**Four-arm patient cart for tele-operated keyhole surgery**

**Who and why**
- For hospitals that start tele-operated laparoscopy in existing theatres.
- One cart holds three instruments and an endoscope. The surgeon's console and the table are separate.
- 50 carts a year.

**At the patient**
- Payload per arm: 1.5 kg. Side force at the instrument's tip: 15 N. Grip at the jaw tips: 10 N.
- Each instrument tilts ±15° about its port, without dragging the port.
- Tips work at least 80 mm beyond the port, with 70 mm free outside it.
- All four tips reach 900 mm ahead of the base.
- Setup without moving the base: 400 mm in height, 250 mm in reach, ±90° in heading.

**In the building**
- Base within 1.2 × 1.05 m; total mass up to 1000 kg.
- Passes a door 1.2 m wide and 2.0 m high. One person moves it.
- Mains 230 V, 1200 W; runs 0.1 h without mains.

**Safety and hygiene**
- Stands firm with all arms loaded and extended.
- Loss of power must let no arm drop; one failed holding device must not drop the arm group.
- Instruments can be withdrawn by hand, and the cart pushed, without power.
- Arms are draped, with their cables inside. Instruments are steam-sterilised and electrically insulated from the arms.

**Must fit**
- 5 mm cannulas; flushing port to ISO 80369-7 (Luer); mains inlet IEC 60320 C14.

**Maker**
- A medical-equipment firm with its own assembly and electronics, and suppliers for machining, sheet metal, fabrication, casting, forging, extrusion, moulding, forming, printing and finishing.

## Design

## Four loaded arms over a patient

The arms must hang well ahead of the base, so the overhang sets the structure. I estimate hub, beams, arms and payloads at 90 kg, centred 0.3 m ahead of the hub's axis with both beams swung forward. Everything that rises with the lift is about 207 kg. Both are estimates until weighed.

| Choice | Taken | Rejected, and why |
|---|---|---|
| Support | One cart with an overhead boom | Four small carts: four bases to dock and register, blocking both sides of the table |
| Arm spacing | Two cranked beams, each with an inner and an outer arm | Four separate swings: four 136 mm drums need 544 mm side by side, and two more drives at the boom's end |
| Lift | Ball screw with two brakes | Counterweight: 207 kg of steel is 26 litres, or 0.84 m of the mast's 160 × 196 mm inside, where the ram runs |
| Port pivot | Coordinated joints | Parallelogram: fixes the pivot mechanically, but puts more linkage between neighbouring arms |

An inner arm hangs on each beam's pivot axis, an outer one 394 mm away. The lift travels 460 mm, the boom 300 mm. With the boom drawn in, the beam ends could sweep up to 598 mm about the hub, but the column is only 564 mm away. The controller therefore keeps the heading within ±90°, where they reach at most 103 + 394 + 57 = 554 mm toward the column.

## Keeping the cart on its wheels

With the boom out, the hub's axis is 578 mm ahead of the front wheels. The arms tip the cart with 90 × 9.81 × 0.88 = 0.78 kN m. Eight half-layers of 25 mm steel plate weigh about 47 kg each. Their centre lies 0.57 m behind the front wheels, so they alone hold 380 × 9.81 × 0.57 = 2.1 kN m. Half-layers go in beside the mast.

At 900 kg a 5 % ramp takes 440 N, so the rear wheels are driven. Two drives of 17 N m on 80 mm wheels push with 850 N, against about 180 N of rolling resistance at 2 %. A knob in each deck frees its wheel. A freed wheel has no brake, and the ramp's 440 N would carry the cart off, so the castors need brakes that a hand must hold open. How their release passes the lift and the castors' swivels has to be worked out.

## Column and boom

The lifted weight is 2.0 kN. On a 5 mm lead it turns the screw back with 1.6 N m, so the screw needs a brake. The motor has one; a second, of 8 N m, is keyed to the screw itself, so a broken coupling can't drop the boom.

The arms' moment at the lift's rails is about 1.2 kN m. Block pairs 310 mm apart turn it into 3.9 kN per pair, which suits size 30 rails, whose blocks are rated at about 38 kN each. The mast is a C-section, open in front so that the ram can enter; a panel and a hatch close it.

The boom's spar is a steel box, 160 × 59 mm. At the front blocks' screws, less its holes, its section modulus is about 33 cm³: 0.79 kN m gives 24 MPa, plus its own weight. A sliding liner closes the skin when the boom is out.

## Pivoting at a port with no hinge there

Slide, turn, yaw, neck roll and pitch make five axes for the four that fix a shaft's line. The spare one helps to keep arms apart: the controller works out the gaps between them, and to the column, from the encoders, and stops a move that would close one. The port's safety then rests on the controller, so a second processor in it works out each shaft's line for itself and cuts the drives when the line leaves the port. How far it may stray first has to be set by trial.

| Axis | Worst need | Rated / peak |
|---|---|---|
| Lift | 2.0 kN | 6 / 12 kN |
| Reach | 60 N from four tips, plus friction | 500 / 1400 N |
| Hub | 2 × 15 N × (1.20 + 0.81) m = 60 N m | 110 / 155 N m |
| Beam swing | 15 N × (1.06 + 0.66) m = 26 N m | 110 / 155 N m |
| Link slide | about 11 kg: 110 N | 400 / 1000 N |
| Link turn | 15 N × 0.66 m = 10 N m | 14 / 36 N m |
| Yaw | about 17 N m | 14 / 36 N m |
| Neck roll, pitch | up to about 17 N m | 8.9 / 25 N m |
| Insertion | 3.4 kg upright: 33 N | 50 / 120 N |

Pitch is the tight one. The payload at full feed takes 1.5 × 9.81 × 0.35 = 5.2 N m and the carrier an estimated 3.3, which leaves only 0.4 N m of the continuous rating. The tip force adds 15 × 0.53 = 8 N m, which it can give only briefly.

The hub's bearing carries all four arms, up to 270 N m of tilt, so its gear is size 40, though its motor is the swings' own. Turn and yaw share one module: frameless motor, size 14 strain wave gear at 100:1, brake and two encoders.

## Crossing the sterile barrier

Four motors in each carrier end in sprung discs. They drive the instrument by tongue and slot through a plastic adapter sealed to the drape. The discs give way, so the instrument latches at any motor angle. It plugs in from the tail and seats against the adapter, so it can't run toward the patient; pinched, it draws straight back.

The shaft is 5 mm outside and 3.4 mm inside. The jaw tips stand 189 mm beyond the shaft guide, so 15 N bends it with 15 × 189 / 9.65 = 294 MPa. Hard-drawn 316 tube yields above 500 MPa, annealed at only about 205, so it is welded only at its far end, where 50 MPa remain.

Tendons pull the shaft inward, onto a small thrust bearing. Pressing the shaft into its gear takes an estimated 1 kN, which would dent that bearing. Three 2.5 mm holes in the frame therefore let a bench anvil's pins back the gear.

## What fifty carts allow

Injection moulds don't pay at 50 sets a year.

| Pieces | Material | Process, and what it asks |
|---|---|---|
| Chassis, ballast | S235 | Profile-cut plate, drilled |
| Mast, column covers, boom bed | 6063-T6 | Extruded; rail seats milled on mast and bed |
| Ram, spar | S355 | Sawn hollow section; block seats milled, the ram's after welding |
| Base shells | 5052-H32 | Laser-cut, folded, welded; 3 mm throughout |
| Hood, boom covers | ABS | Thermoformed; 3° draft on the boom |
| Hub plate, beam plates | 6061-T6 | Milled plate |
| Drums, sleeves, housings | 6061-T6 | Turned; a housing's motor and bearing seats in one chucking |
| Link tubes | 304 | Ground tube, flat milled for the rail block |
| Elbows | A356 | Sand-cast round a core; gear seat and motor bore cut in one set-up |
| Carrier and cassette covers | PA12 | Sintered powder |
| Cassette frames; adapters | PPSU; PC | Milled |
| Shafts; wrists, jaws, roll gears | 316; 420 | Turned or cut; the 420 pieces hardened |

Motors, reducers, rails, screws, bearings, wheels, battery and screens are bought.

## Cables through moving joints

The 10 mm trunk hangs in an 86 mm wide loop in the mast and rolls in a 95 mm high one in the boom, so it bends at over four diameters. It passes the hollow hub to a distributor, which fuses each arm separately. Arm cables run through hollow joints. Below the slide motor, each arm's 5 mm cable loops in the 10 mm gap between sleeve and link tube.

## Assembly and service

Mast, ram and lift drive go onto the chassis first, then skirts, ballast, electrics and the other base covers. Column covers, boom, hub and beams follow. Joint modules are built aside, and cables are threaded as each joint closes. Each arm's instrument comes last. With the base shells off, plinth and hood slide up the mast to bare the electrics; with the column raised, the hatch bares the lift drive.

## Check against the brief

| Target | Verdict |
|---|---|
| Three instruments and an endoscope | Open: the four arms carry four instruments; an endoscope on such a cassette, with ways for its light and camera cables, isn't in the model yet |
| 1.5 kg per arm | To be tested: an estimated 8.5 of 8.9 N m at pitch |
| 15 N at the tip | Missed as a continuous load on yaw, neck roll and pitch in extended poses; within their peaks. These three need drives rated above 17 N m; what their weight adds has to be worked out |
| 10 N grip | To be tested: 0.2 N m / 15 mm = 13 N, but a bent wrist takes 0.42 of the motor's 0.45 N m |
| ±15° about the port | To be tested; about ±20° expected, less what the instruments' way out costs |
| 80 mm inside, 70 outside | Met: 185 mm in all |
| 900 mm ahead of the base | Met: 1076 mm for the inner arms |
| Height, reach | Met: 460 and 300 mm |
| Heading ±90° | Met with the boom out: the beams sweep 598 mm, and the column is 864 mm away |
| Base size | Met: 1.08 × 0.92 m |
| 1000 kg | Not shown: an estimated 900 kg, to which the stronger drives and further brakes must be added; to be weighed |
| Door | Met: 1.81 m high lowered; 1.03 m wide with arms straight ahead |
| One person moves it | Met on level floors; sills to be tested |
| 230 V, 1200 W, 0.1 h | Run time met: the 960 Wh battery gives 0.8 h at 1200 W. The mains draw isn't shown: motors, electronics, charging and the supply's losses have to be summed against 1200 W |
| Stability | Met standing level; pushes and slopes to be tested |
| No drop | Met: brakes close without current, and the lift has two, the screw's holding 8 N m against 1.6; the tightest in the arms, at the neck, holds 0.16 × 100 = 16 N m against an estimated 8.5 |
| Withdrawal, pushing without power | Pinch latches free each instrument, but withdrawal is missed in poses where the link stands behind it; the knobs free the wheels, but pushing is missed on ramps for want of castor brakes, and the push, about 180 N on a level floor, is to be tested |
| Drapes, inside cables | Cables met; the drape's fit is to be tested |
| Steam, insulation | To be tested; the PA12 cover, knob and flush tube are the doubt in steam |
| Cannula, Luer, inlet | Met: 5 mm shaft and wrist, Luer-lock hub to ISO 80369-7, C14 inlet |
| 50 a year | Met for the carts without injection moulds; the adapters are used up with the drapes, so their yearly number, and whether it needs a mould, has to be worked out |

These weak spots stay open:
- Slide, yaw, neck roll, pitch and insertion have only one brake each; if one fails, that arm can sink. Slide and insertion would drive the instrument into the patient, so their screws need a second brake; the controller tests the other three brakes against their motors before each docking, and keeps an arm whose brake slips out of use.
- With the carrier drawn back, its tail meets the elbow from −25° of pitch, and with the neck unrolled it meets the link even at 0°. The controller must limit yaw, neck roll and pitch together, so that each instrument keeps its way out; these limits, and the tilt they cost, have to be worked out.
- A knock on an unplugged cassette may overstrain a latch arm. It needs stops that catch it first; how far it may bend has to be worked out.

Open points, not yet in the model that follows:
- Release waits for the endoscope, the latch arms' stops, the brakes on screws and castors, the controller's limits for the instruments' way out, and the trial of the port check.
- It also waits for the stronger drives, which change the size of elbow and forearm, and for room in link and carrier, where the second brakes don't fit yet.

design.py (build123d, millimetres) builds the pieces and their assembly, and ends with product, the parts list, where each made piece names the folder of its shop programs. Part 1 of 6:

FILE: design.py
"""Four-arm laparoscopic patient cart: base, lifting column, reaching boom, hub, two beams and four arms."""

import math
from collections import defaultdict, namedtuple
from contextlib import contextmanager
from functools import cache, wraps

from build123d import *


# ---------------------------------------------------------------- sizes

# Base
LEG_X, LEG_Y, RECESS_Y, REAR_Y = 290, -485, -295, 575
FLANK = [(LEG_X, RECESS_Y), (LEG_X, LEG_Y), (405, LEG_Y), (426, -464), (458, 150), (450, 350), (405, REAR_Y)]
SHEET, BEND_R = 3, 4
EDGE_BREAK = 0.3  # the chamfer on milled and sawn edges that a hand meets
SKIRT_Z, SHELL_Z, APRON_Z, SEAM_Z, DECK_Z = 80, 142, 228, 235, 295
CHASSIS_Z, PLATE, BALLAST_PLATES = 100, 25, 4
CHASSIS_TOP = CHASSIS_Z + PLATE
TRAY_Z = CHASSIS_TOP + BALLAST_PLATES * PLATE
TRAY_TOP = TRAY_Z + 6
WHEEL_D, WHEEL_W, TRAIL = 80, 46, 22
FREEWHEEL_D = 38
CASTOR_AT, DRIVE_AT = (368, -434), (372, 445)
DECK_POSTS = [(365, -417), (391, 365)]
HOOD_X, HOOD_TOP_X, HOOD_FRONT, HOOD_REAR, HOOD_Z, HOOD_WALL = 286, 270, -300, 580, 355, 3
DIMPLE_AT, DIMPLE_DEPTH = (165, 435), 10
PLINTH_X, PLINTH_FRONT, PLINTH_REAR, PLINTH_Z, PLINTH_CHIN = 132, -322, 213, 412, 295
PLINTH_POSTS = [(0, -200), (0, 170)]
INSET_Y, INSET_Z, INSET_W, INSET_H = -5, 194, 110, 56

# Column
MAST_X, MAST_Y, MAST_TOP, PANEL_T, CORNER = 102, 119, 1598, 18, 12
MAST_SIDE, MAST_BACK = 22, 24
MAST_IN = MAST_Y - MAST_BACK
JACKET_X, JACKET_Y, JACKET_Z, JACKET_TOP, JACKET_SEAM = 117, 134, 832, 1340, 1095
SHROUD_X, SHROUD_Y, SHROUD_Z, SHROUD_WALL, SHROUD_SEAM = 109, 126, 1260, 4, 1640
BAND_Z, BAND_TOP, HEAD_Z, VENT_Z = 828, 859, 1920, 1029
RAM_W, RAM_D, RAM_WALL, RAM_Z, RAM_TOP, RAM_PLATE = 150, 100, 8, 1000, 1885, 20
LIFT, LIFT_RAIL_X, LIFT_BLOCKS, LIFT_DRIVE_Z = (-300, 160), 31, (1060, 1370), 400
FACED = 1  # milled off ram, spar, mast and bed where rails and blocks sit
MAST_SEAM, HATCH_TOP, HATCH_GRIP_Z, MAST_RECESS_Z = 630, 975, 780, 443
SCREEN_AT, SCREEN_TURN, SCREEN_W, SCREEN_H, SCREEN_T = (333, -52, 1305), 42, 280, 205, 16
BRACKET_X, BRACKET_Z, BRACKET_END, SCREEN_ARM_Z = 172, (1165, 1315), 26, 1265
HANDLE_BARS, HANDLE_X, HANDLE_TOP = [(240, 1080), (285, 1080), (355, 1134)], 60, 1096

# Boom, from its axis
BOOM_Z, BOOM_X, BOOM_H, BOOM_R, BOOM_WALL, BOOM_SEAM = 2040, 186, 70, 54, 3, 1.2
HEAD_LEDGE, HEAD_NOTCH = BOOM_Z - BOOM_H - 3, 24
BOOM_REAR, BOOM_SPLIT, BOOM_NOSE, RING_Y = 222, -440, -880, (-455, -415)
BED_X, BED_Z, BED_FLOOR, BED_PAD, BED_REAR = 128, (-61, 55), -47, -40, 200
SPAR_W, SPAR_H, SPAR_WALL, SPAR_Y = 160, 60 - FACED, 6, (-850, 182)
LINER_X, LINER_Y, LINER_Z, LINER_R, LINER_T = 178, (-480, -135), -65, 50, 2
REACH, REACH_RAIL_X, REACH_BLOCKS, REACH_SCREW_Z, REACH_DRIVE_Y = 300, 45, (-80, 140), -26, 90

# Hub, from its top face
HUB_Y, HUB_Z, HUB_T, PIVOT_X, PIVOT_Y, DRUM_R, DRUM_TOP = -690, 1966, 27, 103, -104, 68, -45
HUB_PILOT = 32

# Beam and vertical link, from the beam's underside
BEAM_Z, BEAM_PLATE, BEAM_GAP, BEAM_R, KNEE, BEAM_END = 1730, 16, 84, 57, (22, -176), (353, -176)
BEAM_IN = BEAM_PLATE + BEAM_GAP
BEAM_TOP = BEAM_IN + BEAM_PLATE
PIVOT_H, SOCKET_R, SOCKET_TOP, LINK_CAP_T = 19, 53, 6, 12
SLEEVE_R, SLEEVE_SEAT_R, SLEEVE_BORE_R, SLEEVE_END, MOUTH_Z, MOUTH_SPIGOT = 50, 48, 42.5, -189, -236, 24
SLEEVE_TOP = BEAM_IN - SOCKET_TOP
LINK_CAP_Z = SLEEVE_TOP - LINK_CAP_T
SLIDE = (-170, 30)
TUBE_R, TUBE_WALL, TUBE_END, TUBE_FLAT = 32.5, 6, -309, 30
TUBE_TOP = LINK_CAP_Z - SLIDE[1]
NUT_DISC_Z, CABLE_R, CABLE_AT, CABLE_NOTCH = -56, 23.5, (30, 21), (-8, 22)

# Elbow, from its bend
BEND_Z, ELBOW_R, ELBOW_UP, ELBOW_OUT, ELBOW_ANGLE, ELBOW_SWEEP, LIGHT_Z = -435, 41, 119, 75, 45, 46, 82
ELBOW_CORE_R, ELBOW_BORE_R, ELBOW_BORE_L, LEAD_GROOVE_R = 28, 29.5, 82, 31.5  # cored, then bored for motor and board in one set-up with the gear's seat
YAW_HEAD_L, NECK_AT, NECK_R, PITCH_AT = 54, 30, 18, 82
TURN, YAW, NECK_ROLL, PITCH = 150, 168, 90, 75  # each way from the middle
KNUCKLE_R, KNUCKLE_W, KNUCKLE_FOOT, CHEEK_T = 23, 21, 27, 7

# Carrier, from the pitch axis: x toward the tip, z outward
SLIDE_X, SLIDE_W, SLIDE_Z, SLIDE_FLOOR = (-22, 150), 33, (30, 63), 37
COVER_X, COVER_W, COVER_Z, COVER_WALL = (-108, 162), 37, (64, 108), 2
SPINE_X, SPINE_W, SPINE_Z, EYE, KNOB_X, STEM_D = (-103, 158), 35, (68, 73), (-152, 67), (-176, -142), 16
INSERTION, TOOL_BLOCK_X, TOOL_RAIL_Y, TOOL_SCREW_Z, LUG_T = (-60, 140), 65, 17, 59.5, 8
SHAFT_Z, SHAFT_D, SHAFT_X, NOSE_X, WRIST_X, WRIST_L, JAW_L = 82, 5, (-78, 357), (163, 204), 365, 9, 15
COVER_LINE = (83, 85)
ROLL_MODULE, ROLL_TEETH, ROLL_GEAR_X = 0.5, 26, (-73.3, -69.3)
ROLL_CENTRES = ROLL_MODULE * ROLL_TEETH
# The instrument plugs in from the tail, its shaft between the motors. Front faces of the motors' bracket, of the seat, of the sterile adapter, of its lid and of the cassette
DRIVE_X, SEAT_X, ADAPTER_X, LID_X, CASSETTE_X = -29, -45, -51, -57, -62
GEAR_ROOM, CAPSTAN_ROOM, FRAME_END, SHAFT_GUIDE_X = (-77.3, -69), (-99, -81), -103, (154, 200)
TOOL_SPOTS = {"wrist pitch": (15, 55), "wrist yaw": (21.5, 176), "grip": (21.5, 4), "roll": (ROLL_CENTRES, 127)}  # each spindle's distance from the shaft, and its angle from +y
TOOL_AXES = {name: (r * math.cos(math.radians(a)), SHAFT_Z + r * math.sin(math.radians(a))) for name, (r, a) in TOOL_SPOTS.items()}

# Each arm as it stands: side, outer or inner, link turn, yaw, roll of the neck, pitch
POSES = [(-1, True, 6, -2, -34, 19), (-1, False, -12, -3, -20, 7), (1, False, 11, 6, 24, 7), (1, True, -10, -3, 23, -10)]

# Joint modules: z = 0 under the gear, the output toward +z
Module = namedtuple("Module", "name ratio gear case count screw circle output pilot out_screw out_circle bearing stator gap length body studs brake tube")
SMALL = Module("Arm", 100, 70, 16, 6, 3, 64, 50, 50, 4, 40, "6802", 38, 24, 20, 54, 46, 38, 10)
LARGE = Module("Hub", 160, 110, 22, 8, 4, 102, 86, 66, 6, 54, "6805", 85, 53, 22, 99, 92, 62, 18)
SLEW = LARGE._replace(name="Slewing", gear=170, case=33, count=12, screw=5, circle=158, output=140, pilot=140, out_screw=8, out_circle=110)  # the same motor on a larger gear
BEARINGS = {"684": (4, 9, 4), "6707": (35, 44, 5), "6800": (10, 19, 5), "6802": (15, 24, 5), "6805": (25, 37, 7), "6806": (30, 42, 7)}  # ISO 15
RING_GRAMS = {"6707": 8, "6806": 12}  # each ring of the thin-section bearings
SHIELD_T, BRAKE_T, STUD_L, BOARD_T = 6, 9, 16, 1.6
PILOT_PLAY, SEAT_GRIP = 0.04, 0.003  # on the radius; bearing seats N7

# Profile rails: rail width and height, height over the block, block width and length, its holes, their screw and depth, the rail's screw and pitch
Guide = namedtuple("Guide", "rail high total wide long across along screw thread rail_screw pitch")
HG30, HG25 = Guide(28, 26, 45, 60, 98, 40, 40, 8, 10, 8, 80), Guide(23, 22, 40, 48, 84, 35, 35, 6, 8, 6, 60)
MG12, MG9 = Guide(12, 8, 13, 27, 46, 20, 20, 3, 3.4, 3, 25), Guide(9, 6.5, 10, 20, 40, 15, 16, 3, 3.4, 3, 20)

# Screw drives: z = 0 on the motor's face, the foot toward +y; the shafts meet at split; keys to DIN 6885
Feed = namedtuple("Feed", "name motor motor_l shaft motor_screw bracket_l foot foot_x foot_screw screw screw_l lead split key journal nut nut_pitch")
LIFT_FEED = Feed("Lift", 80, 230, 19, 6, 110, MAST_IN - FACED, 58, 10, 32, 830, 5, 29, (6, 6, 20), 25, (38, 12), 1.5)
REACH_FEED = Feed("Reach", 40, 105, 8, 4, 60, REACH_SCREW_Z - BED_FLOOR, 25, 4, 16, 450, 5, 17, (2, 2, 10), 12, (22, 8), 1)

# Screws: pitch, clearance hole, head of ISO 4762, key
METRIC = {2: (0.4, 2.4, 3.8, 1.5), 3: (0.5, 3.4, 5.5, 2.5), 4: (0.7, 4.5, 7, 3), 5: (0.8, 5.5, 8.5, 4), 6: (1, 6.6, 10, 5), 8: (1.25, 9, 13, 6), 10: (1.5, 11, 16, 8), 12: (1.75, 13.5, 18, 10)}
CAP, SUNK, BUTTON, GRUB = "ISO4762", "ISO10642", "ISO7380", "ISO4026"
SCREW_NAMES = {CAP: "Cap screw", SUNK: "Countersunk screw", BUTTON: "Button screw", GRUB: "Set screw"}

AL, AL_SHEET, AL_PROFILE, AL_CAST = "aluminium 6061-T6", "aluminium 5052-H32", "aluminium 6063-T6", "aluminium A356"
STEEL, STAINLESS, FREE_STAINLESS = "mild steel S235", "stainless steel 304", "stainless steel 303"
WHITE, GREY, DARK, BLUE = "#dadde2 paint", "#b9bcc2 paint", "#2c2c2e paint", "#4c82d8 paint"

X, Y, Z = Vector(1, 0, 0), Vector(0, 1, 0), Vector(0, 0, 1)
CUT, BOTH = Mode.SUBTRACT, (-1, 1)

# ---------------------------------------------------------------- features

pieces, _building = {}, []


def piece(name, **data):
    """Lists a piece, builds it once, and keeps its holes and profile for the machines."""
    def listed(build):
        @cache
        @wraps(build)
        def make():
            _building.append(make)
            part = build()
            _building.pop()
            if "bought" in data and any(h.tap for h in make.holes):
                data["threads"] = data.get("threads", []) + [{"male": False, "d": h.tap, "pitch": METRIC[h.tap][0], "from": h.at, "to": h.at + h.along * h.tap_depth} for h in make.holes if h.tap]
            return part
        make.title, make.data, make.holes = name, data, []
        pieces[name] = data
        return make
    return listed


def made(name, material, finish, **more):
    return piece(name, folder=name.lower().replace(" ", "_"), material=material, finish=finish, **more)


def bought(name, what, finish, grams, **more):
    return piece(name, bought=what, finish=finish, grams=grams, **more)


def sketch(plane, corners):
    """A face through corners (u, v); a third number rounds that corner, or chamfers it if negative."""
    points = [Vector(*c[:2]) for c in corners]
    runs = []
    for before, here, after, corner in zip(points[-1:] + points, points, points[1:] + points, corners):
        a, b, size = (before - here).normalized(), (after - here).normalized(), (*corner, 0)[2]
        half = math.radians(a.get_angle(b)) / 2
        if size > 0:
            back = size / math.tan(half)
            runs.append([here + a * back, here + (a + b).normalized() * (size / math.sin(half) - size), here + b * back])
        else:
            runs.append([here - a * size, here - b * size] if size else [here])
    edges = []
    for run, following in zip(runs, runs[1:] + runs):
        if len(run) > 1:
            edges.append(Edge.make_three_point_arc(*run) if len(run) == 3 else Edge.make_line(*run))
        if (following[0] - run[-1]).length > 1e-6:
            edges.append(Edge.make_line(run[-1], following[0]))
    face = Face(Wire(edges))
    return plane * (face if face.normal_at().Z > 0 else -face)


def level(z):
    """Sketch plane (x, y) at that height."""
    return Plane.XY.offset(z)


def across(x):
    """Sketch plane (y, z), facing +x."""
    return Plane.YZ.offset(x)


def upright(y):
    """Sketch plane (x, z), facing -y."""
    return Plane.XZ.offset(-y)


def oblong(u0, u1, v0, v1, corner=0):
    return [(u0, v0, corner), (u1, v0, corner), (u1, v1, corner), (u0, v1, corner)]


def centred(u, v, corner=0):
    return oblong(-u, u, -v, v, corner)


def symmetric(half):
    return half + [(-c[0], *c[1:]) for c in half[::-1]]


def block(x0, x1, y0, y1, z0, z1, corner=0, mode=Mode.ADD):
    extrude(sketch(level(z0), oblong(x0, x1, y0, y1, corner)), z1 - z0, mode=mode)


def boss(at, along, d, length, mode=Mode.ADD):
    extrude(Face(Wire.make_circle(d / 2, Plane(at, z_dir=along))), length, dir=along, mode=mode)


def turn(profile):
    """Revolves (radius, z) corners about z."""
    _building[-1].profile = sketch(Plane.XZ, profile)
    revolve(_building[-1].profile, Axis.Z)


def ring(outside, bore, z0, z1, edge=0):
    turn([(bore / 2, z0, -edge * bool(bore)), (outside / 2, z0, -edge), (outside / 2, z1, -edge), (bore / 2, z1, -edge * bool(bore))])


def inset(path, by):
    """An open path, moved to its left."""
    points = [Vector(*p) for p in path]
    normals = [Z.cross(b - a).normalized() for a, b in zip(points, points[1:])]
    return [tuple(p + (m + n) * (by / (1 + m.dot(n))))[:2] for p, m, n in zip(points, normals[:1] + normals, normals + normals[-1:])]


def strip(path, z0, z1):
    """An upright wall of bent sheet, on the left of its path."""
    points = [Vector(*p) for p in path]
    left = [(b - a).cross(c - b).Z > 0 for a, b, c in zip(points, points[1:], points[2:])]
    outer = [(*p, r) for p, r in zip(path, [0, *(BEND_R + SHEET * k for k in left), 0])]
    inner = [(*p, r) for p, r in zip(inset(path, SHEET), [0, *(BEND_R + SHEET * (not k) for k in left), 0])]
    _building[-1].path = path
    extrude(sketch(level(z0), outer + inner[::-1]), z1 - z0)


Drilled = namedtuple("Drilled", "at along d depth through tap tap_depth sink ream")


def hole(at, along, d, depth, through=True, tap=0, tap_depth=0, sink=0, ream=False):
    return Drilled(Vector(at), Vector(along).normalized(), d, depth, through, tap, tap_depth, sink, ream)


def drill(*lists):
    """Cuts holes. Blind tapped holes end in the drill's point, counterbores flat."""
    cutters = []
    for h in (h for holes in lists for h in holes):
        _building[-1].holes.append(h)
        mouth, end = (h.tap or h.d) / 2, h.depth + h.through
        line = [(h.sink / 2 + 0.5, -0.5), (mouth, h.sink / 2 - mouth)] if h.sink else [(mouth, -0.5)]
        if h.tap and not h.through:
            line += [(mouth, h.tap_depth), (h.d / 2, h.tap_depth), (h.d / 2, end), (0, end + 0.3 * h.d)]
        else:
            line += [(mouth, end), (0, end)]
        cutters.append(Plane(h.at, z_dir=h.along) * Solid.revolve(sketch(Plane.XZ, [(0, -0.5), *line]), 360, Axis.Z))
    add(cutters, mode=CUT)


def polar(radius, angle, z=0):
    return Vector(radius * math.cos(math.radians(angle)), radius * math.sin(math.radians(angle)), z)


def circle_of(count, diameter, z, start=0):
    return [polar(diameter / 2, start + 360 * k / count, z) for k in range(count)]


def spot(frame, point):
    return (frame * Pos(Vector(point))).position


def way(frame, direction):
    return spot(frame, direction) - frame.position


class Bolts:
    """A pattern of screws: where their heads seat, the way they go in, and the grip before the thread."""

    def __init__(self, kind, d, length, seats, along, grip):
        self.kind, self.d, self.length, self.grip = kind, d, length, grip
        self.seats = [(Vector(s), Vector(a)) for s, a in zip(seats, along if isinstance(along, list) else [along] * len(seats))]

    @classmethod
    def radial(cls, kind, d, length, radius, spots, grip):
        return cls(kind, d, length, [polar(radius, a, z) for a, z in spots], [polar(-1, a) for a, _ in spots], grip)

    def moved(self, *frames):
        return Bolts(self.kind, self.d, self.length, [spot(f, s) for f in frames for s, _ in self.seats], [way(f, a) for f in frames for _, a in self.seats], self.grip)

    def clear(self, start=0, end=None, sunk=0):
        """Clearance holes over that part of the grip; sunk: how far the seat lies under the surface."""
        _, d, head, _ = METRIC[self.d]
        sink = 2.24 * self.d + 2 * sunk if self.kind == SUNK and not start else 0
        holes = [hole(s + a * (start - sunk), a, d, (end or self.grip) - start + sunk, sink=sink) for s, a in self.seats]
        return holes + [hole(s - a * sunk, a, head + 1, sunk, False) for s, a in self.seats if sunk and not sink]

    def tapped(self, through=0):
        pitch = METRIC[self.d][0]
        thread = through or math.ceil(2 * (self.length - self.grip + 1.5 * pitch)) / 2
        return [hole(s + a * self.grip, a, self.d - pitch, through or thread + 2 * pitch, bool(through), self.d, thread) for s, a in self.seats]

    def access(self, back, wall):
        """Holes for screw and driver in a wall that far behind the seats."""
        return [hole(s - a * back, a, METRIC[self.d][2] + 3, wall) for s, a in self.seats]


# ---------------------------------------------------------------- standard parts

@cache
def make_screw(kind, d, length):
    pitch, _, head, key = METRIC[d]
    top = {CAP: d, SUNK: 0, BUTTON: 0.55 * d, GRUB: 0}[kind]
    crown = {CAP: [(d / 2, 0), (head / 2, 0), (head / 2, top)], SUNK: [(d / 2, -0.62 * d), (1.12 * d, 0)], GRUB: [(d / 2, 0)],
             BUTTON: [(d / 2, 0), (0.95 * d, 0), (0.95 * d, 0.1 * d), (0.75 * d, 0.38 * d), (0.42 * d, top)]}[kind]
    with BuildPart() as p:
        revolve(sketch(Plane.XZ, [(0, -length), (d / 2, -length, -0.6 * pitch), *crown, (0, top)]), Axis.Z)
        with BuildSketch(level(top)):
            RegularPolygon((key if kind == CAP else d / 2 if kind == GRUB else 0.8 * key) / 2, 6, major_radius=False)
        extrude(amount=-0.45 * d, mode=CUT)
    return p.part


@cache
def make_bearing_ring(number, outer):
    bore, outside, width = BEARINGS[number]
    race = bore + 0.32 * (outside - bore)
    with BuildPart() as p:
        with BuildSketch():
            Circle((outside if outer else race) / 2)
            Circle((race + 0.1 if outer else bore) / 2, mode=CUT)
        extrude(amount=width)
    return p.part


def hex_spacer(name, d, length):
    """A male and female hexagon spacer that stands on z = 0."""
    @bought(name, f"hexagon spacer M{d} x {length}, male and female", "stainless steel", round((length + 2) * d * d / 60), material=STAINLESS,
            threads=[{"male": True, "d": d, "pitch": METRIC[d][0], "from": [0, 0, 0], "to": [0, 0, -5]}])
    def make():
        with BuildPart() as p:
            with BuildSketch():
                RegularPolygon(d - 0.5, 6, major_radius=False, rotation=30)
            extrude(amount=length)
            boss((0, 0, 0), -Z, d, 5)
            drill([hole((0, 0, length), -Z, d, min(length - 2, 8), tap=d, tap_depth=min(length - 1, 9))])
        return p.part
    return make


def plain_ring(listing, *sizes):
    """A piece that is a ring: outside, bore, from, to, edge."""
    @listing
    def make():
        with BuildPart() as p:
            ring(*sizes)
        return p.part
    return make


def snap_bush(name, d, wall, t):
    """A cable's bush for a hole in a wall under z = 0."""
    @bought(name, f"nylon snap bush for a {d} mm hole", "black plastic", round(d * wall * t / 150, 1), material="PA6")
    def make():
        r = d / 2
        with BuildPart() as p:
            turn([(r - t, -wall, t / 4), (r + 0.02, -wall, -0.4 * t), (r + 0.02, 0), (r + t, 0), (r + t, 0.75 * t), (r - t, 0.75 * t, t / 2)])
        return p.part
    return make


make_board_stud = hex_spacer("Board stud", 3, STUD_L)
make_board_spacer = hex_spacer("Board spacer", 3, 6)
make_short_cover_spacer = hex_spacer("Short cover spacer", 4, BOOM_H - BOOM_WALL - SPAR_H)
make_bed_spacer = hex_spacer("Bed spacer", 4, BOOM_H - BOOM_WALL - BED_Z[1])
make_long_cover_spacer = hex_spacer("Long cover spacer", 4, BOOM_H - BOOM_WALL)


def dowel(name, d, length):
    return plain_ring(bought(name, f"hardened dowel pin ISO 8734 {d} m6 x {length}", "steel", round(d * d * length / 162, 1), material="bearing steel 100Cr6"), d, 0, 0, length, d / 10)


def rail_bolts(g, length, screw, every=1):
    """Screws at the rail's own pitch; a lightly loaded rail has one in every other hole."""
    grip, count = g.high - g.rail_screw - 0.5, int((length - g.rail) // g.pitch) + 1
    used = [k for k in range(count) if min(k, count - 1 - k) % every == 0]
    return Bolts(CAP, g.rail_screw, screw, [(length / 2 + g.pitch * (k - (count - 1) / 2), 0, grip) for k in used], -Z, grip)


def block_bolts(g, screw, grip):
    return Bolts(CAP, g.screw, screw, [(i * g.along / 2, k * g.across / 2, g.total + grip) for i in BOTH for k in BOTH], -Z, grip)


def profile_guide(name, what, g, length, holes, grams):
    """A rail along +x that stands on z = 0, and its block."""
    @bought(f"{name} rail", what, "steel", grams[0])
    def rail():
        with BuildPart() as p:
            extrude(sketch(across(0), oblong(-g.rail / 2, g.rail / 2, 0, g.high, -0.5)), length)
            drill(holes)
        return p.part

    @bought(f"{name} block", what, "steel", grams[1])
    def runner():
        with BuildPart() as p:
            block(-g.long / 2, g.long / 2, -g.wide / 2, g.wide / 2, round(g.total / 4.5), g.total)
            block(-g.long, g.long, -g.rail / 2 - 0.03, g.rail / 2 + 0.03, 0, g.high + 0.03, mode=CUT)
            drill([hole(s, a, g.screw, g.thread - 1, tap=g.screw, tap_depth=g.thread) for s, a in block_bolts(g, 0, 0).seats])
        return p.part
    return rail, runner


def feed_foot_bolts(f):
    return Bolts(CAP, f.foot_screw, 3 * f.foot_screw, [(k * f.foot_x, f.foot - 1.5 * f.foot_screw, z) for k in BOTH for z in (14, f.bracket_l - 14)], Y, 1.5 * f.foot_screw)


def feed_motor_bolts(f):
    return Bolts(CAP, f.motor_screw, 16, [(i * 0.39 * f.motor, k * 0.39 * f.motor, -8) for i in BOTH for k in BOTH], Z, 8)


def key_heights(f):
    return [f.split + s * (f.key[2] / 2 + 3) for s in BOTH]


def coupling_screws(f):
    wall = f.shaft // 2 + 1
    return Bolts.radial(GRUB, f.motor_screw, wall, f.shaft / 2 + wall, [(270, z) for z in key_heights(f)], 0)


def key_frame(shaft, key, z):
    """A key's seat on the +x side of a shaft."""
    return Pos(shaft / 2 - 0.6 * key[1], 0, z)


def key_shape(key, frame=Pos(), mode=Mode.ADD):
    wide, high, long = key
    extrude(frame * sketch(across(0), centred(wide / 2, long / 2, wide / 2)), high, mode=mode)


def keyway(shaft, key, z0, z1):
    block(0, shaft / 2 + 0.4 * key[1] + 0.2, -key[0] / 2, key[0] / 2, z0, z1, mode=CUT)


def parallel_key(name, key):
    @bought(name, "parallel key DIN 6885 A {} x {} x {}".format(*key), "steel", round(math.prod(key) / 135, 1), material="steel C45")
    def make():
        with BuildPart() as p:
            key_shape(key)
        return p.part
    return make


def screw_drive(f, motor, screw, grams, brake_bolts=None, brake_key=None):
    """Motor, its shaft, keyed coupling, bearing bracket, ball screw and lock nut of a long axis."""
    half, hub_end = f.motor / 2, 2 * f.split - 3
    nut_z, bearing_z = 2 * f.split, 2 * f.split + f.nut[1]

    def thread(male, start):
        return [{"male": male, "d": f.journal, "pitch": f.nut_pitch, "from": [0, 0, start], "to": [0, 0, bearing_z + 2 * male]}]

    @bought(f"{f.name} motor", motor, "black paint", grams[0])
    def case():
        with BuildPart() as p:
            block(-half, half, -half, half, -8, 0, 3)
            block(-half, half, -half, half, -f.motor_l, -8, -0.36 * f.motor)
            boss((0, 0, 0), -Z, f.shaft + 0.1, 30, CUT)
            drill(feed_motor_bolts(f).clear())
        return p.part

    @bought(f"{f.name} bearing bracket", f"motor bracket with paired angular contact bearings for a {f.screw} mm screw", "blackened steel", grams[1])
    def bracket():
        with BuildPart() as p:
            toe = f.foot_x + 1.25 * f.foot_screw
            block(-half, half, -half, f.foot, 0, f.bracket_l)
            block(-toe, toe, f.foot - 1.5 * f.foot_screw, f.foot, 0, f.bracket_l)
            boss((0, 0, 0), Z, 2 * f.shaft + 8, bearing_z, CUT)
            boss((0, 0, 0), Z, f.journal + 0.05, f.bracket_l, CUT)
            block(-f.shaft, f.shaft, -half, 0, 5, bearing_z, mode=CUT)
            drill(feed_foot_bolts(f).clear(), feed_motor_bolts(f).tapped(), brake_bolts.tapped() if brake_bolts else [])
        return p.part

    @bought(f"{f.name} ball screw", screw, "steel", grams[2], threads=thread(True, hub_end + 1))
    def spindle():
        with BuildPart() as p:
            turn([(0, f.split + 1), (f.shaft / 2, f.split + 1, -0.5), (f.shaft / 2, hub_end + 1), (f.journal / 2, hub_end + 1, -0.5), (f.journal / 2, f.bracket_l),
                  (f.screw / 2, f.bracket_l), (f.screw / 2, f.screw_l, -1), (0, f.screw_l)])
            key_shape(f.key, key_frame(f.shaft, f.key, key_heights(f)[1]), CUT)
            if brake_key:
                key_shape(*brake_key, CUT)
        return p.part

    @bought(f"{f.name} coupling", f"fail-safe jaw coupling, bores {f.shaft} mm with keyways", "aluminium", grams[3])
    def coupling():
        screws = coupling_screws(f)
        with BuildPart() as p:
            ring(f.shaft + 2 * screws.length, f.shaft + 0.02, 3, hub_end)
            keyway(f.shaft, f.key, 3, hub_end)
            drill(screws.tapped(screws.length))
        return p.part

    @bought(f"{f.name} motor shaft", motor, "steel", grams[3])
    def shaft():
        with BuildPart() as p:
            ring(f.shaft, 0, -29.9, f.split - 1)
            key_shape(f.key, key_frame(f.shaft, f.key, key_heights(f)[0]), CUT)
        return p.part

    nut = bought(f"{f.name} lock nut", f"precision lock nut M{f.journal} x {f.nut_pitch}", "blackened steel", grams[3] // 2, threads=thread(False, nut_z))
    return case, shaft, coupling, bracket, spindle, plain_ring(nut, f.nut[0], f.journal, nut_z, bearing_z, 0.5), parallel_key(f"{f.name} key", f.key)


# ---------------------------------------------------------------- base

SKIRT_MID = (SKIRT_Z + SHELL_Z) / 2
FLIP_SKIRT = Pos(0, 0, 2 * SKIRT_MID) * Rot(0, 180, 0)


def on_flank(facet, share, z):
    """A point on the right flank, and the way into it."""
    a, b = Vector(*FLANK[facet], z), Vector(*FLANK[facet + 1], z)
    return a + (b - a) * share, Z.cross(b - a).normalized()


def flank_frame(side, facet, share, z):
    at, inward = on_flank(facet, share, z)
    out = Vector(-side * inward.X, -inward.Y, 0)
    return Plane((side * at.X, at.Y, at.Z), Z.cross(out), out).location


def inset_frame(side):
    return flank_frame(side, 3, (INSET_Y - FLANK[3][1]) / (FLANK[4][1] - FLANK[3][1]), INSET_Z)


def skirt_bolts(*spots):
    seats, ways = zip(*(on_flank(facet, share, SKIRT_MID) for facet, share in spots))
    return Bolts(SUNK, 3, 10, seats, list(ways), SHEET)


LEG_SKIRT_BOLTS, SIDE_SKIRT_BOLTS = skirt_bolts((0, 0.2), (0, 0.8)), skirt_bolts((3, 0.1), (3, 0.85), (5, 0.85))
END_SKIRT_BOLTS = Bolts(SUNK, 3, 12, [(x, RECESS_Y - SHEET, SKIRT_MID) for x in (-240, 0, 240)], Y, 2 * SHEET)
BASE_ENDS = [Pos(), Pos(0, RECESS_Y + REAR_Y, 0) * Rot(0, 0, 180)]
EARTH_AT, EARTH_LUG_T = Vector(-370, -70, CHASSIS_TOP), 1
SHELL_EARTH_AT = Vector(-392, -40, DECK_Z - SHEET)
EARTH_BOLT = Bolts(CAP, 5, 10, [EARTH_AT + Z * EARTH_LUG_T], -Z, EARTH_LUG_T)
WHEEL_BOLTS = Bolts(CAP, 8, 20, [(i * 38, k * 30, CHASSIS_Z - 6) for i in BOTH for k in BOTH], Z, 6)
WHEEL_FRAMES = [Pos(s * x, y, 0) for x, y in (CASTOR_AT, DRIVE_AT) for s in BOTH]
MAST_SEATS = [(s * (MAST_X - MAST_SIDE / 2), y) for s in BOTH for y in (-80, -25, 30, 85)] + [(x, MAST_Y - MAST_BACK / 2) for x in (-66, -22, 22, 66)]
MAST_BOLTS = Bolts(CAP, 12, 50, [(*s, CHASSIS_Z) for s in MAST_SEATS], Z, PLATE)
BALLAST_BOLTS = Bolts(CAP, 12, 120, [(s * 240, y, TRAY_Z) for s in BOTH for y in (-220, 530)], -Z, BALLAST_PLATES * PLATE)
HOOD_POSTS = [(s * DIMPLE_AT[0], DIMPLE_AT[1]) for s in BOTH]
ALL_DECK_POSTS = [(s * x, y) for s in BOTH for x, y in DECK_POSTS]
POST_BOLTS = Bolts(SUNK, 6, 40, [(*s, CHASSIS_Z) for s in ALL_DECK_POSTS + HOOD_POSTS + PLINTH_POSTS], Z, PLATE)
DECK_BOLTS = Bolts(SUNK, 6, 20, [(*s, DECK_Z + 4) for s in ALL_DECK_POSTS], -Z, 4 + SHEET)
HOOD_BOLTS = Bolts(BUTTON, 6, 16, [(*s, HOOD_Z - DIMPLE_DEPTH) for s in HOOD_POSTS], -Z, HOOD_WALL)
PLINTH_BOLTS = Bolts(BUTTON, 6, 16, [(*s, PLINTH_Z) for s in PLINTH_POSTS], -Z, SHEET)
TRAY_BOLTS = Bolts(CAP, 6, 16, [(s * 240, y, TRAY_TOP) for s in BOTH for y in (-170, 490)], -Z, TRAY_TOP - TRAY_Z)
INSET_BOLTS = Bolts(SUNK, 3, 6, [(s * (INSET_W / 2 - 5), 0, 3) for s in BOTH], -Z, 3)
ISOLATOR_AT = Pos(22.5, 0, -30)  # behind the rear bay of the right inset
ISOLATOR_BOLTS = Bolts(CAP, 3, 25, [(s * 11, s * 14, 16) for s in BOTH], -Z, 16)
# Electrics on the tray: middle, then width, depth and height
BATTERY, SUPPLY, CONTROLLER = ((0, 300), (400, 170, 100)), ((-185, 10), (120, 260, 64)), ((185, 10), (120, 240, 70))
CONTACTORS, JUNCTION, STANDBY = [((s * 95, 455), (50, 50, 55)) for s in BOTH], ((0, 0), (34, 60, 24)), ((205, 455), (44, 60, 30))
LEAD_Z, WHEEL_LEAD_Y, BATTERY_LEAD_Y, ARCH_Z = 258, 405, 196, 236  # leads pass the hood's sides in open arches, so that it slides up the mast off the electrics
SAFETY_AT, SAFETY_BOARD = (0, 450), (50, 35)
SAFETY_STUDS = [(i * (SAFETY_BOARD[0] - 5), k * (SAFETY_BOARD[1] - 5)) for i in BOTH for k in BOTH]


def case_bolts(unit):
    w, d, _ = unit[1]
    return Bolts(CAP, 4, 8, [(i * (w / 2 - 8), k * (d / 2 + 8), 3) for i in BOTH for k in BOTH], -Z, 3)


@made("Chassis", STEEL, DARK)
def make_chassis():
    edge = inset([(0, RECESS_Y), *FLANK, (0, REAR_Y)], SHEET)[1:-1]
    from_below = [h._replace(at=h.at - Z * PLATE, along=Z, sink=h.tap + 2 * EDGE_BREAK) for h in BALLAST_BOLTS.tapped(PLATE)]
    with BuildPart() as p:
        extrude(sketch(level(CHASSIS_Z), symmetric([edge[0], *((*c, 8) for c in edge[1:])])), PLATE)
        for s in BOTH:
            boss((s * DRIVE_AT[0], DRIVE_AT[1], CHASSIS_Z), Z, 66, PLATE, CUT)
        drill(MAST_BOLTS.clear(), POST_BOLTS.clear(), from_below, WHEEL_BOLTS.moved(*WHEEL_FRAMES).tapped(PLATE),
              *(b.moved(Pos(), FLIP_SKIRT).tapped() for b in (LEG_SKIRT_BOLTS, SIDE_SKIRT_BOLTS)), END_SKIRT_BOLTS.moved(*BASE_ENDS).tapped(), EARTH_BOLT.tapped())
    return p.part


@made("Ballast plate", STEEL, DARK)
def make_ballast_plate():  # half a layer, so that it goes in beside the mast
    with BuildPart() as p:
        notch = [(1, MAST_Y + 6), (MAST_X + 6, MAST_Y + 6, 15), (MAST_X + 6, -MAST_Y - 6, 15), (1, -MAST_Y - 6)]
        extrude(sketch(level(-PLATE / 2), [(1, -270), (325, -270, 20), (325, 560, 20), (1, 560), *notch]), PLATE)
        for at in HOOD_POSTS[1:] + PLINTH_POSTS:
            boss((*at, -PLATE / 2), Z, 26, PLATE, CUT)
        top = Pos(0, 0, PLATE / 2 - TRAY_Z)
        drill([h for h in BALLAST_BOLTS.moved(top).clear(end=PLATE) + TRAY_BOLTS.moved(top).tapped(PLATE) if h.at.X > 0])
    return p.part


@made("Tray", AL, "aluminium")
def make_tray():
    t = TRAY_TOP - TRAY_Z
    with BuildPart() as p:
        extrude(sketch(level(TRAY_Z), symmetric([(115, 190, 10), (115, -185, 5), (255, -185, 5), (255, 505, 5)])), t)
        for at in HOOD_POSTS:
            boss((*at, TRAY_Z), Z, 26, t, CUT)
        drill(TRAY_BOLTS.clear(), *(case_bolts(u).moved(Pos(*u[0], TRAY_TOP)).tapped(t) for u in (BATTERY, SUPPLY, CONTROLLER, STANDBY, *CONTACTORS)),
              [hole((SAFETY_AT[0] + x, SAFETY_AT[1] + y, TRAY_TOP), -Z, 2.5, t, tap=3, tap_depth=t) for x, y in SAFETY_STUDS])
    return p.part


def cased_unit(listing, unit):
    @listing
    def make():
        w, d, h = unit[1]
        with BuildPart() as p:
            block(-w / 2, w / 2, -d / 2 - 15, d / 2 + 15, 0, 3, 4)
            block(-w / 2, w / 2, -d / 2, d / 2, 3, h, 4)
            drill(case_bolts(unit).clear())
        return p.part
    return make


make_battery = cased_unit(bought("Battery", "LiFePO4 battery pack 48 V 20 Ah with protection (BMS), thermistor and fuse", "black plastic", 10500), BATTERY)
make_power_supply = cased_unit(bought("Power supply", "medical power supply and charger, 100-230 V to 48 V, 1200 W", "aluminium", 2400), SUPPLY)
make_controller = cased_unit(bought("Controller", "fanless real-time motion controller 24 V 30 W, CAN FD, with two processors, a watchdog contact for each, and fused outlets for the drives", "aluminium", 1800), CONTROLLER)
make_standby_converter = cased_unit(bought("Standby converter", "fused DC converter 48 V to 24 V 10 A", "aluminium", 220), STANDBY)
make_contactor = cased_unit(bought("Contactor", "two-pole DC contactor 48 V 80 A with mirror contact, coil 24 V 170 ohms", "black plastic", 300), CONTACTORS[0])
make_junction_box = cased_unit(bought("Junction box", "CAN FD input and output module and repeater 24 V, with through terminals 60 A", "black plastic", 70), JUNCTION)


@made("Safety board", "FR4", "green")
def make_safety_board():
    with BuildPart() as p:
        extrude(sketch(level(0), centred(*SAFETY_BOARD)), BOARD_T)
        for at in SAFETY_STUDS:
            boss((*at, 0), Z, 3.2, BOARD_T, CUT)
    return p.part


CASTOR = "heavy swivel castor 80 mm, polyurethane, 350 kg"
WHEEL_DRIVE = "wheel drive: servo gear motor 48 V 200 W 30:1 with driver, encoder, brake 1.3 N m and freewheel knob, polyurethane wheel 80 mm"


def wheel_fork(axle_y, top):
    """Two cheeks and the axle between them."""
    for x in (-WHEEL_W / 2 - 5, WHEEL_W / 2 + 1):
        extrude(sketch(across(x), [(-22, top), (axle_y - 14, 26, 10), (axle_y + 14, 26, 10), (22 + axle_y / 2, top)]), 4)
    boss((-WHEEL_W / 2 - 2, axle_y, WHEEL_D / 2), X, 12, WHEEL_W + 4)


@bought("Castor plate", CASTOR, "black paint", 260)
def make_castor_plate():
    with BuildPart() as p:
        block(-47, 47, -39, 39, CHASSIS_Z - 6, CHASSIS_Z, 9)
        boss((0, 0, CHASSIS_Z), -Z, 40.1, 6, CUT)
        drill(WHEEL_BOLTS.clear())
    return p.part


@bought("Castor fork", CASTOR, "black paint", 500)
def make_castor_fork():
    with BuildPart() as p:
        turn([(0, 84), (37, 84), (37, CHASSIS_Z - 6), (20, CHASSIS_Z - 6), (20, CHASSIS_Z - 1), (0, CHASSIS_Z - 1)])
        wheel_fork(TRAIL, 85)
    return p.part


@bought("Wheel motor", WHEEL_DRIVE, "black paint", 3400)
def make_wheel_motor():
    with BuildPart() as p:
        block(-47, 47, -39, 39, CHASSIS_Z - 6, CHASSIS_Z, 9)
        block(-28, 28, -22, 22, 84, CHASSIS_Z - 6)
        boss((0, 0, CHASSIS_Z), Z, 62, 160)
        # A quarter turn of the knob, flush in the deck, parts the wheel from its gear, so that the cart can be pushed without power
        boss((0, 0, CHASSIS_Z), Z, 14, DECK_Z - CHASSIS_Z - 10)
        boss((0, 0, DECK_Z), -Z, FREEWHEEL_D, 14)
        for s in BOTH:
            boss((s * 10, 0, DECK_Z), -Z, 15, 10, CUT)
        wheel_fork(0, 85)
        drill(WHEEL_BOLTS.clear())
    return p.part


def wheel(listing):
    @listing
    def make():
        with BuildPart() as p:
            turn([(6.05, -WHEEL_W / 2), (WHEEL_D / 2, -WHEEL_W / 2, 15), (WHEEL_D / 2, WHEEL_W / 2, 15), (6.05, WHEEL_W / 2)])
        return p.part
    return make


make_castor_wheel = wheel(bought("Castor wheel", CASTOR, "black rubber", 600))
make_drive_wheel = wheel(bought("Drive wheel", WHEEL_DRIVE, "black rubber", 600))


def post(name, top):
    @made(name, AL, "aluminium")
    def make():
        with BuildPart() as p:
            ring(20, 0, 0, top - CHASSIS_TOP)
            drill(Bolts(CAP, 6, 15, [(0, 0, 0), (0, 0, top - CHASSIS_TOP)], [Z, -Z], 0).tapped())
        return p.part
    return make


make_deck_post = post("Deck post", DECK_Z - SHEET)
make_hood_post = post("Hood post", HOOD_Z - DIMPLE_DEPTH - HOOD_WALL)
make_plinth_post = post("Plinth post", PLINTH_Z - SHEET)


@made("Side skirt", AL_SHEET, DARK)
def make_side_skirt():
    with BuildPart() as p:
        strip([*FLANK[1:], (LEG_X, REAR_Y)], SKIRT_Z, SHELL_Z)
        drill(SIDE_SKIRT_BOLTS.clear())
    return p.part


@made("Leg skirt", STEEL, DARK)
def make_leg_skirt():
    with BuildPart() as p:
        block(LEG_X, LEG_X + SHEET, LEG_Y + SHEET + 0.5, RECESS_Y - 0.5, SKIRT_Z, SHELL_Z)
        drill(LEG_SKIRT_BOLTS.clear())
    return p.part


@made("End skirt", STEEL, DARK)
def make_end_skirt():
    with BuildPart() as p:
        block(0.5 - LEG_X, LEG_X - 0.5, RECESS_Y - SHEET, RECESS_Y, SKIRT_Z, SHELL_Z)
        for s in BOTH:  # the seam
            block(s * 12, s * 228, RECESS_Y - SHEET, RECESS_Y, SKIRT_MID - 1.5, SKIRT_MID + 1.5, mode=CUT)
        drill(END_SKIRT_BOLTS.clear(end=SHEET))
    return p.part


def seam_slots(side):
    """Frame, length and height of each: the seam is a slot that vents the base, and stops short of the bends."""
    return [(flank_frame(side, facet, 0.5, SEAM_Z), math.dist(*FLANK[facet:facet + 2]) - 36, 3) for facet in (1, 3, 4, 5)]


def shell_side(name, side):
    @made(name, AL_SHEET, WHITE)
    def make():
        path = [(side * x, y) for x, y in (*FLANK[1:], (LEG_X, REAR_Y))][::side]
        with BuildPart() as p:
            strip(path, SHELL_Z + 0.5, DECK_Z - SHEET)
            for frame, length, height in seam_slots(side):
                extrude(sketch(Plane(frame), centred(length / 2, height / 2)), -SHEET - 1, mode=CUT)
            extrude(sketch(Plane(inset_frame(side)), centred(INSET_W / 2 - 11, INSET_H / 2 - 4, 2)), -SHEET - 1, mode=CUT)
            drill(INSET_BOLTS.moved(inset_frame(side)).tapped(SHEET))
        return p.part
    return make


make_left_shell, make_right_shell = shell_side("Left shell", -1), shell_side("Right shell", 1)


@made("Leg wall", AL_SHEET, WHITE)
def make_leg_wall():
    with BuildPart() as p:
        block(-SHEET / 2, SHEET / 2, LEG_Y + SHEET, RECESS_Y, SHELL_Z + 0.5, DECK_Z - SHEET)
    return p.part


@made("Deck", AL_SHEET, WHITE)
def make_deck():
    with BuildPart() as p:
        edge = [(280, HOOD_FRONT - 1), (LEG_X, HOOD_FRONT - 1), FLANK[1], *((*c, BEND_R + SHEET) for c in FLANK[2:]), (280, REAR_Y)]
        extrude(sketch(level(-SHEET / 2), edge), SHEET)
        for at in DECK_POSTS:
            boss((*at, -SHEET / 2), Z, 8, SHEET, CUT)
        boss((*DRIVE_AT, -SHEET / 2), Z, FREEWHEEL_D + 3, SHEET, CUT)
    return p.part


@made("Deck cap", AL, GREY)
def make_deck_cap():
    with BuildPart() as p:
        turn([(3.3, 0), (26, 0), (26, 1), (20, 4), (6.72, 4), (3.3, 0.58)])
    return p.part


@bought("Earth lug", "serrated lock washer ring lug M5, crimped on the 2.5 mm2 earth wire", "brass", 2, material="brass C260")
def make_earth_lug():
    with BuildPart() as p:
        ring(10, 5.3, 0, EARTH_LUG_T)
        block(-2, 2, 4, 15, 0, EARTH_LUG_T)
        boss((0, 8, 3), Y, 5, 7)
    return p.part


@bought("Earth stud", "weld-on earth stud with a locking 6.3 mm tab, aluminium", "aluminium", 0.3, material=AL_SHEET)
def make_earth_stud():
    with BuildPart() as p:
        ring(8, 0, -1.5, 0)
        block(-3.15, 3.15, -0.4, 0.4, -10, -1.5)
    return p.part


@made("Apron", AL_SHEET, WHITE)
def make_apron():
    with BuildPart() as p:
        block(0.5 - LEG_X, LEG_X - 0.5, RECESS_Y, RECESS_Y + SHEET, CHASSIS_Z, APRON_Z - 0.3)
        drill(END_SKIRT_BOLTS.clear(SHEET))
    return p.part


def connector_inset(listing, *holes):
    @listing
    def make():
        with BuildPart() as p:
            extrude(sketch(level(0), centred(INSET_W / 2, INSET_H / 2, 3)), 3)
            extrude(sketch(level(-30), centred(INSET_W / 2 - 11.5, INSET_H / 2 - 4.5, 2)), 30)
            for s in BOTH:
                block(s * 6, s * 39, -19, 19, -14, 3, 2, CUT)
            drill(INSET_BOLTS.clear(), *holes)
        return p.part
    return make


make_mains_inlet = connector_inset(bought("Mains inlet", "locking power entry module IEC 60320 C14 with switch, two fuses, filter and 6 mm equipotential pin", "#b9bcc2 plastic", 160))
make_console_socket = connector_inset(bought("Console socket", "panel socket for the console's and the video cart's data cables, with a second bay for a switch", "#b9bcc2 plastic", 110),
                                      ISOLATOR_BOLTS.moved(ISOLATOR_AT).clear(), [hole(ISOLATOR_AT.position, Z, 22.5, ISOLATOR_BOLTS.grip)])


@bought("Battery isolator", "rotary battery main switch 48 V 100 A", "red plastic", 140)
def make_battery_isolator():
    with BuildPart() as p:
        block(-21, 21, -21, 21, -44, 0, 4)
        boss((0, 0, 0), Z, 22, 20)
        block(-3, 3, -10, 10, 20, 31, 2)
        drill(ISOLATOR_BOLTS.tapped())
    return p.part


def hood_body(wall=0, below=0):
    """The hood's outside, or with a wall the room under it."""
    def section(path):
        points, z = inset(path, wall), APRON_Z - below
        first, last = ((a[0] + (b[0] - a[0]) * (z - a[1]) / (b[1] - a[1]), z) for a, b in (points[:2], points[-2:]))
        return [first, *points[1:-1], last]
    with BuildPart() as p:
        extrude(sketch(upright(700), section(symmetric([(HOOD_X, APRON_Z), (HOOD_TOP_X, HOOD_Z)]))), 1100)
        extrude(sketch(across(-300), section([(HOOD_REAR, APRON_Z), (HOOD_REAR - 10, HOOD_Z), (HOOD_FRONT + 55, HOOD_Z), (HOOD_FRONT + 8, 335), (HOOD_FRONT, APRON_Z)])), 600, mode=Mode.INTERSECT)
        fillet([e for e in p.edges() if e.center().Z > APRON_Z + 1], 12 - wall)
        for x, y in HOOD_POSTS:
            grow = 0.4 * wall
            loft([sketch(Plane((x, y, HOOD_Z - wall - DIMPLE_DEPTH + k)), centred(22 + grow + k, 40 + grow + k, 6 + grow + k)) for k in (0, DIMPLE_DEPTH + 1)], mode=CUT)
        fillet([e for w in p.faces().sort_by(Axis.Z)[-1].inner_wires() for e in w.edges()], 7 - wall)
    return p.part


@made("Hood", "ABS", "#8fbcfb plastic")
def make_hood():
    with BuildPart() as p:
        add(hood_body())
        add(hood_body(HOOD_WALL, 1), mode=CUT)
        block(-MAST_X - 3, MAST_X + 3, -MAST_Y - 3, MAST_Y + 3, HOOD_Z - 5, HOOD_Z, 10, CUT)
        drill(HOOD_BOLTS.clear(), [hole((*at, HOOD_Z), -Z, 22, HOOD_WALL) for at in PLINTH_POSTS],
              [hole((s * HOOD_X, y, ARCH_Z), X * -s, 20, 8) for s in BOTH for y in (INSET_Y, WHEEL_LEAD_Y)], [hole((HOOD_X, BATTERY_LEAD_Y, ARCH_Z), -X, 20, 8)])
    return p.part


ON_END = Rot(90, 0, 0)  # the plinth is drawn with its length along z


@made("Plinth", AL_SHEET, DARK)
def make_plinth():
    with BuildPart() as p:
        strip(symmetric([(-PLINTH_X, -PLINTH_CHIN), (-PLINTH_X, -PLINTH_Z)]), PLINTH_FRONT + 9, PLINTH_REAR - SHEET)
        extrude(ON_END * sketch(across(-200), [(-298, PLINTH_CHIN - 1), (-295.5, 336), (-246, HOOD_Z + 0.5), (300, HOOD_Z + 0.5), (300, PLINTH_CHIN - 1)]), 400, mode=CUT)
        extrude(ON_END * sketch(level(PLINTH_Z - SHEET), centred(MAST_X + 1.5, MAST_Y + 1.5, 4 - CORNER)), SHEET, mode=CUT)
        for at in PLINTH_POSTS:
            boss(spot(ON_END, (*at, PLINTH_Z)), Y, 7.5, SHEET, CUT)
    return p.part


@made("Plinth back", AL_SHEET, DARK)
def make_plinth_back():
    with BuildPart() as p:
        extrude(sketch(upright(PLINTH_REAR), symmetric([(PLINTH_X, HOOD_Z + 0.5), (PLINTH_X, PLINTH_Z, BEND_R + SHEET)])), SHEET)
    return p.part

@made("Plinth front", AL, DARK)
def make_plinth_front():
    with BuildPart() as p:
        extrude(sketch(upright(PLINTH_FRONT + 9), oblong(-PLINTH_X, PLINTH_X, PLINTH_CHIN, PLINTH_Z, 3)), 9)
        extrude(sketch(upright(PLINTH_FRONT + 5), oblong(10 - PLINTH_X, PLINTH_X - 10, PLINTH_CHIN + 10, PLINTH_Z - 10, 7)), 5, mode=CUT)
    return p.part


# ---------------------------------------------------------------- column

LIFT_RAIL_Z = LIFT_BLOCKS[0] - HG30.long / 2 + LIFT[0]
LIFT_RAIL_L = LIFT_BLOCKS[1] + HG30.long / 2 + LIFT[1] - LIFT_RAIL_Z
STOP_L = 16
LOOP_X, MAST_LEAD_Z, TRUNK_AT = 62, 315, (88, -72)  # the trunk cable's loop, its way into the mast and its way into the boom
HEAD_BOX = Pos(-22, -80, RAM_TOP + RAM_PLATE) * Rot(180, 0, 90)


def on_mast(side, z):
    return Plane((side * LIFT_RAIL_X, MAST_IN, z), Z, -Y).location


LIFT_RAIL_BOLTS = rail_bolts(HG30, LIFT_RAIL_L, 30)
LIFT_BLOCK_BOLTS = block_bolts(HG30, 16, RAM_WALL - FACED).moved(*(on_mast(s, z) for s in BOTH for z in LIFT_BLOCKS))
STOP_BOLTS = Bolts(CAP, 6, 30, [(0, s * 7, 20) for s in BOTH], -Z, 20)
LIFT_STOPS = [on_mast(1, LIFT_RAIL_Z - STOP_L / 2), on_mast(1, LIFT_RAIL_Z + LIFT_RAIL_L + STOP_L / 2)]
LIFT_FRAME = Pos(0, 0, LIFT_DRIVE_Z)
PANEL_BOLTS, HATCH_BOLTS = (Bolts(CAP, 6, 20, [(s * 87, -MAST_Y + 9, z) for s in BOTH for z in heights], Y, PANEL_T - 9) for heights in ((1020, 1300, 1580), (430, 955)))
SCREW_BRAKE_L, SCREW_BRAKE_KEY = 40, (10, 8, 25)
SCREW_BRAKE_KEY_AT = key_frame(LIFT_FEED.screw, SCREW_BRAKE_KEY, LIFT_FEED.bracket_l + SCREW_BRAKE_L / 2)
SCREW_BRAKE_BOLTS = feed_motor_bolts(LIFT_FEED).moved(Pos(0, 0, LIFT_FEED.bracket_l) * Rot(180, 0, 0))
NUT_SEAT_Z, NUT_SEAT_D, NUT_BORE = RAM_Z - RAM_PLATE + FACED, 84, 51
LIFT_NUT_BOLTS = Bolts(CAP, 8, 30, [polar(32.5, a + b, NUT_SEAT_Z - 12) for a in (0, 180) for b in (-45, 0, 45)], Z, 12)  # DIN 69051 flange
HEAD_TOP = BOOM_Z + BED_Z[0]
HEAD_BOLTS = Bolts(CAP, 12, 50, [(i * 52, k * 27, RAM_TOP + RAM_PLATE + 32) for i in BOTH for k in BOTH], -Z, 32)
SHROUD_BOLTS = Bolts(SUNK, 4, 12, [(s * SHROUD_X, y, HEAD_Z - 8) for s in BOTH for y in (-45, 45)], [X, X, -X, -X], SHROUD_WALL + 0.1)
BED_BOLTS = Bolts(CAP, 10, 35, [(s * 88, y, BED_FLOOR) for s in BOTH for y in (-115, 0, 115)], -Z, BED_FLOOR - BED_Z[0])
HANDLE_BOLTS = Bolts(CAP, 6, 16, [(s * 11, JACKET_Y + 9, z) for s in BOTH for z in (1058, 1162)], -Y, 9)  # the lower pair lies under the arm, where a driver reaches it
POD_AT, HANDLE_LEAD_Z = Pos(0, 262, HANDLE_TOP), 1103
POD_BOLTS = Bolts(CAP, 4, 16, [(s * 14, 0, 10) for s in BOTH], -Z, 10)
SCREEN_LEAD_Z = SCREEN_ARM_Z - 30
BRACKET_BOLTS = Bolts(CAP, 6, 16, [(JACKET_X + 9, s * 14, z) for s in BOTH for z in (BRACKET_Z[0] + 40, SCREEN_LEAD_Z)], -X, 9)
BRACKET_END_BOLT = Bolts(CAP, 6, 16, [(JACKET_X + 9, 0, BRACKET_END / 2)], -X, 9)
BRACKET_ENDS = [Pos(0, 0, BRACKET_Z[0]), Pos(0, 0, BRACKET_Z[1] - BRACKET_END)]
SCREEN_ARM_BOLTS = Bolts(CAP, 6, 30, [(BRACKET_X - 20, 0, SCREEN_ARM_Z + s * 10) for s in BOTH], X, 20)
VESA_Y = SCREEN_ARM_Z - SCREEN_AT[2]
VESA_BOLTS = Bolts(CAP, 4, 12, [(i * 37.5, VESA_Y + k * 37.5, -SCREEN_T - 6) for i in BOTH for k in BOTH], Z, 6)  # VESA 75
VESA_PLATE_BOLTS = Bolts(SUNK, 5, 16, [(0, VESA_Y + s * 10, -SCREEN_T) for s in BOTH], -Z, 6)
SCREEN_ARM_Y = SCREEN_AT[1] + (SCREEN_T + 6) * math.sin(math.radians(SCREEN_TURN))
SCREEN_ARM_END = SCREEN_AT[0] - (SCREEN_T + 6) * math.cos(math.radians(SCREEN_TURN))


def facing(at, out):
    """A frame on an upright wall: z out of it, y up."""
    return Plane(at, Z.cross(Vector(out)), out).location


def screen_frame(side):
    return facing((side * SCREEN_AT[0], *SCREEN_AT[1:]), polar(1, -SCREEN_TURN if side > 0 else 180 + SCREEN_TURN))


def bracket_frame(side):
    return Pos(0, SCREEN_ARM_Y, 0) * Rot(0, 0, 90 - 90 * side)


JACKET_KEY = facing((-73, -JACKET_Y, 1295), -Y)
SHROUD_KEYS = [facing((s * SHROUD_X, 74, 1840), X * s) for s in BOTH]
STOP_BUTTON_AT = facing((0, -SHROUD_Y, 1364), -Y)
STOP_BUTTON_D, STOP_BUTTON_L = 16, 19  # its threaded body
STOP_WAY, STOP_WAY_DEPTH = oblong(-14, 14, STOP_BUTTON_AT.position.Z + LIFT[0] - 20, MAST_TOP + 15, 9), 15  # the body runs in this groove of the mast's panel, always under the jacket or the shroud
GAUGE_AT = facing((10, -JACKET_Y, 924), -Y)


def lead_holes(frames, wall):
    return [hole(f.position, way(f, -Z), 6, wall) for f in frames]


make_lift_rail, make_lift_block = profile_guide("Lift", "profile rail size 30 with HGH30CA blocks", HG30, LIFT_RAIL_L, LIFT_RAIL_BOLTS.clear(sunk=8.5), (3880, 880))
LIFT_SCREW = "ball screw 32 x 5 with flanged nut and safety nut"
make_lift_motor, make_lift_motor_shaft, make_lift_coupling, make_lift_bearing_bracket, make_lift_ball_screw, make_lift_lock_nut, make_lift_key = screw_drive(
    LIFT_FEED, "servo gear motor 48 V 750 W 3:1, 6.8 N m, with driver, absolute encoder and brake 9 N m", LIFT_SCREW, (5200, 4500, 4500, 140), SCREW_BRAKE_BOLTS, (SCREW_BRAKE_KEY, SCREW_BRAKE_KEY_AT))
make_screw_brake_key = parallel_key("Screw brake key", SCREW_BRAKE_KEY)
SCREW_BRAKE = "spring-applied safety brake 8 N m, 24 V, hub 32 mm with keyway"


@bought("Screw brake", SCREW_BRAKE, "blackened steel", 950)
def make_screw_brake():
    """A second brake, on the screw itself: the boom's weight turns it with 1.6 N m."""
    z, half = LIFT_FEED.bracket_l, LIFT_FEED.motor / 2
    with BuildPart() as p:
        block(-half, half, -half, half, z, z + 8, 3)
        boss((0, 0, z), Z, 76, SCREW_BRAKE_L)
        boss((0, 0, z), Z, 42, SCREW_BRAKE_L, CUT)
        boss((0, 0, z + 4.95), Z, 46.2, SCREW_BRAKE_L - 9.9, CUT)
        drill(SCREW_BRAKE_BOLTS.clear())
    return p.part


@bought("Screw brake hub", SCREW_BRAKE, "steel", 180)
def make_screw_brake_hub():
    ends = LIFT_FEED.bracket_l + 5, LIFT_FEED.bracket_l + SCREW_BRAKE_L - 5
    with BuildPart() as p:
        ring(46, LIFT_FEED.screw + 0.02, *ends, 0.5)
        keyway(LIFT_FEED.screw, SCREW_BRAKE_KEY, *ends)
    return p.part


@bought("Lift nut", LIFT_SCREW, "steel", 750)
def make_lift_nut():
    z = NUT_SEAT_Z
    with BuildPart() as p:
        turn([(16.05, z - 12), (40, z - 12), (40, z), (25, z), (25, z + 60, -1), (16.05, z + 60)])
        drill(LIFT_NUT_BOLTS.clear())
    return p.part


@made("End stop", AL, "aluminium")
def make_end_stop():
    with BuildPart() as p:
        block(-STOP_L / 2, STOP_L / 2, -20, 20, 0, 20)
        drill(STOP_BOLTS.clear())
    return p.part


MAST_SECTION = symmetric([(MAST_X - MAST_SIDE, MAST_IN - FACED, 4), (MAST_X - MAST_SIDE, PANEL_T - MAST_Y), (MAST_X, PANEL_T - MAST_Y), (MAST_X, MAST_Y, -CORNER)])
RAIL_SEAT = oblong(-LIFT_RAIL_X - HG30.rail / 2, LIFT_RAIL_X + 22, LIFT_RAIL_Z - 30, MAST_TOP + 15, 11)  # one milled face for both rails, the left one against its shoulder


MAST_RECESS = oblong(-45, 25, MAST_RECESS_Z - 12, MAST_RECESS_Z + 12, 11)
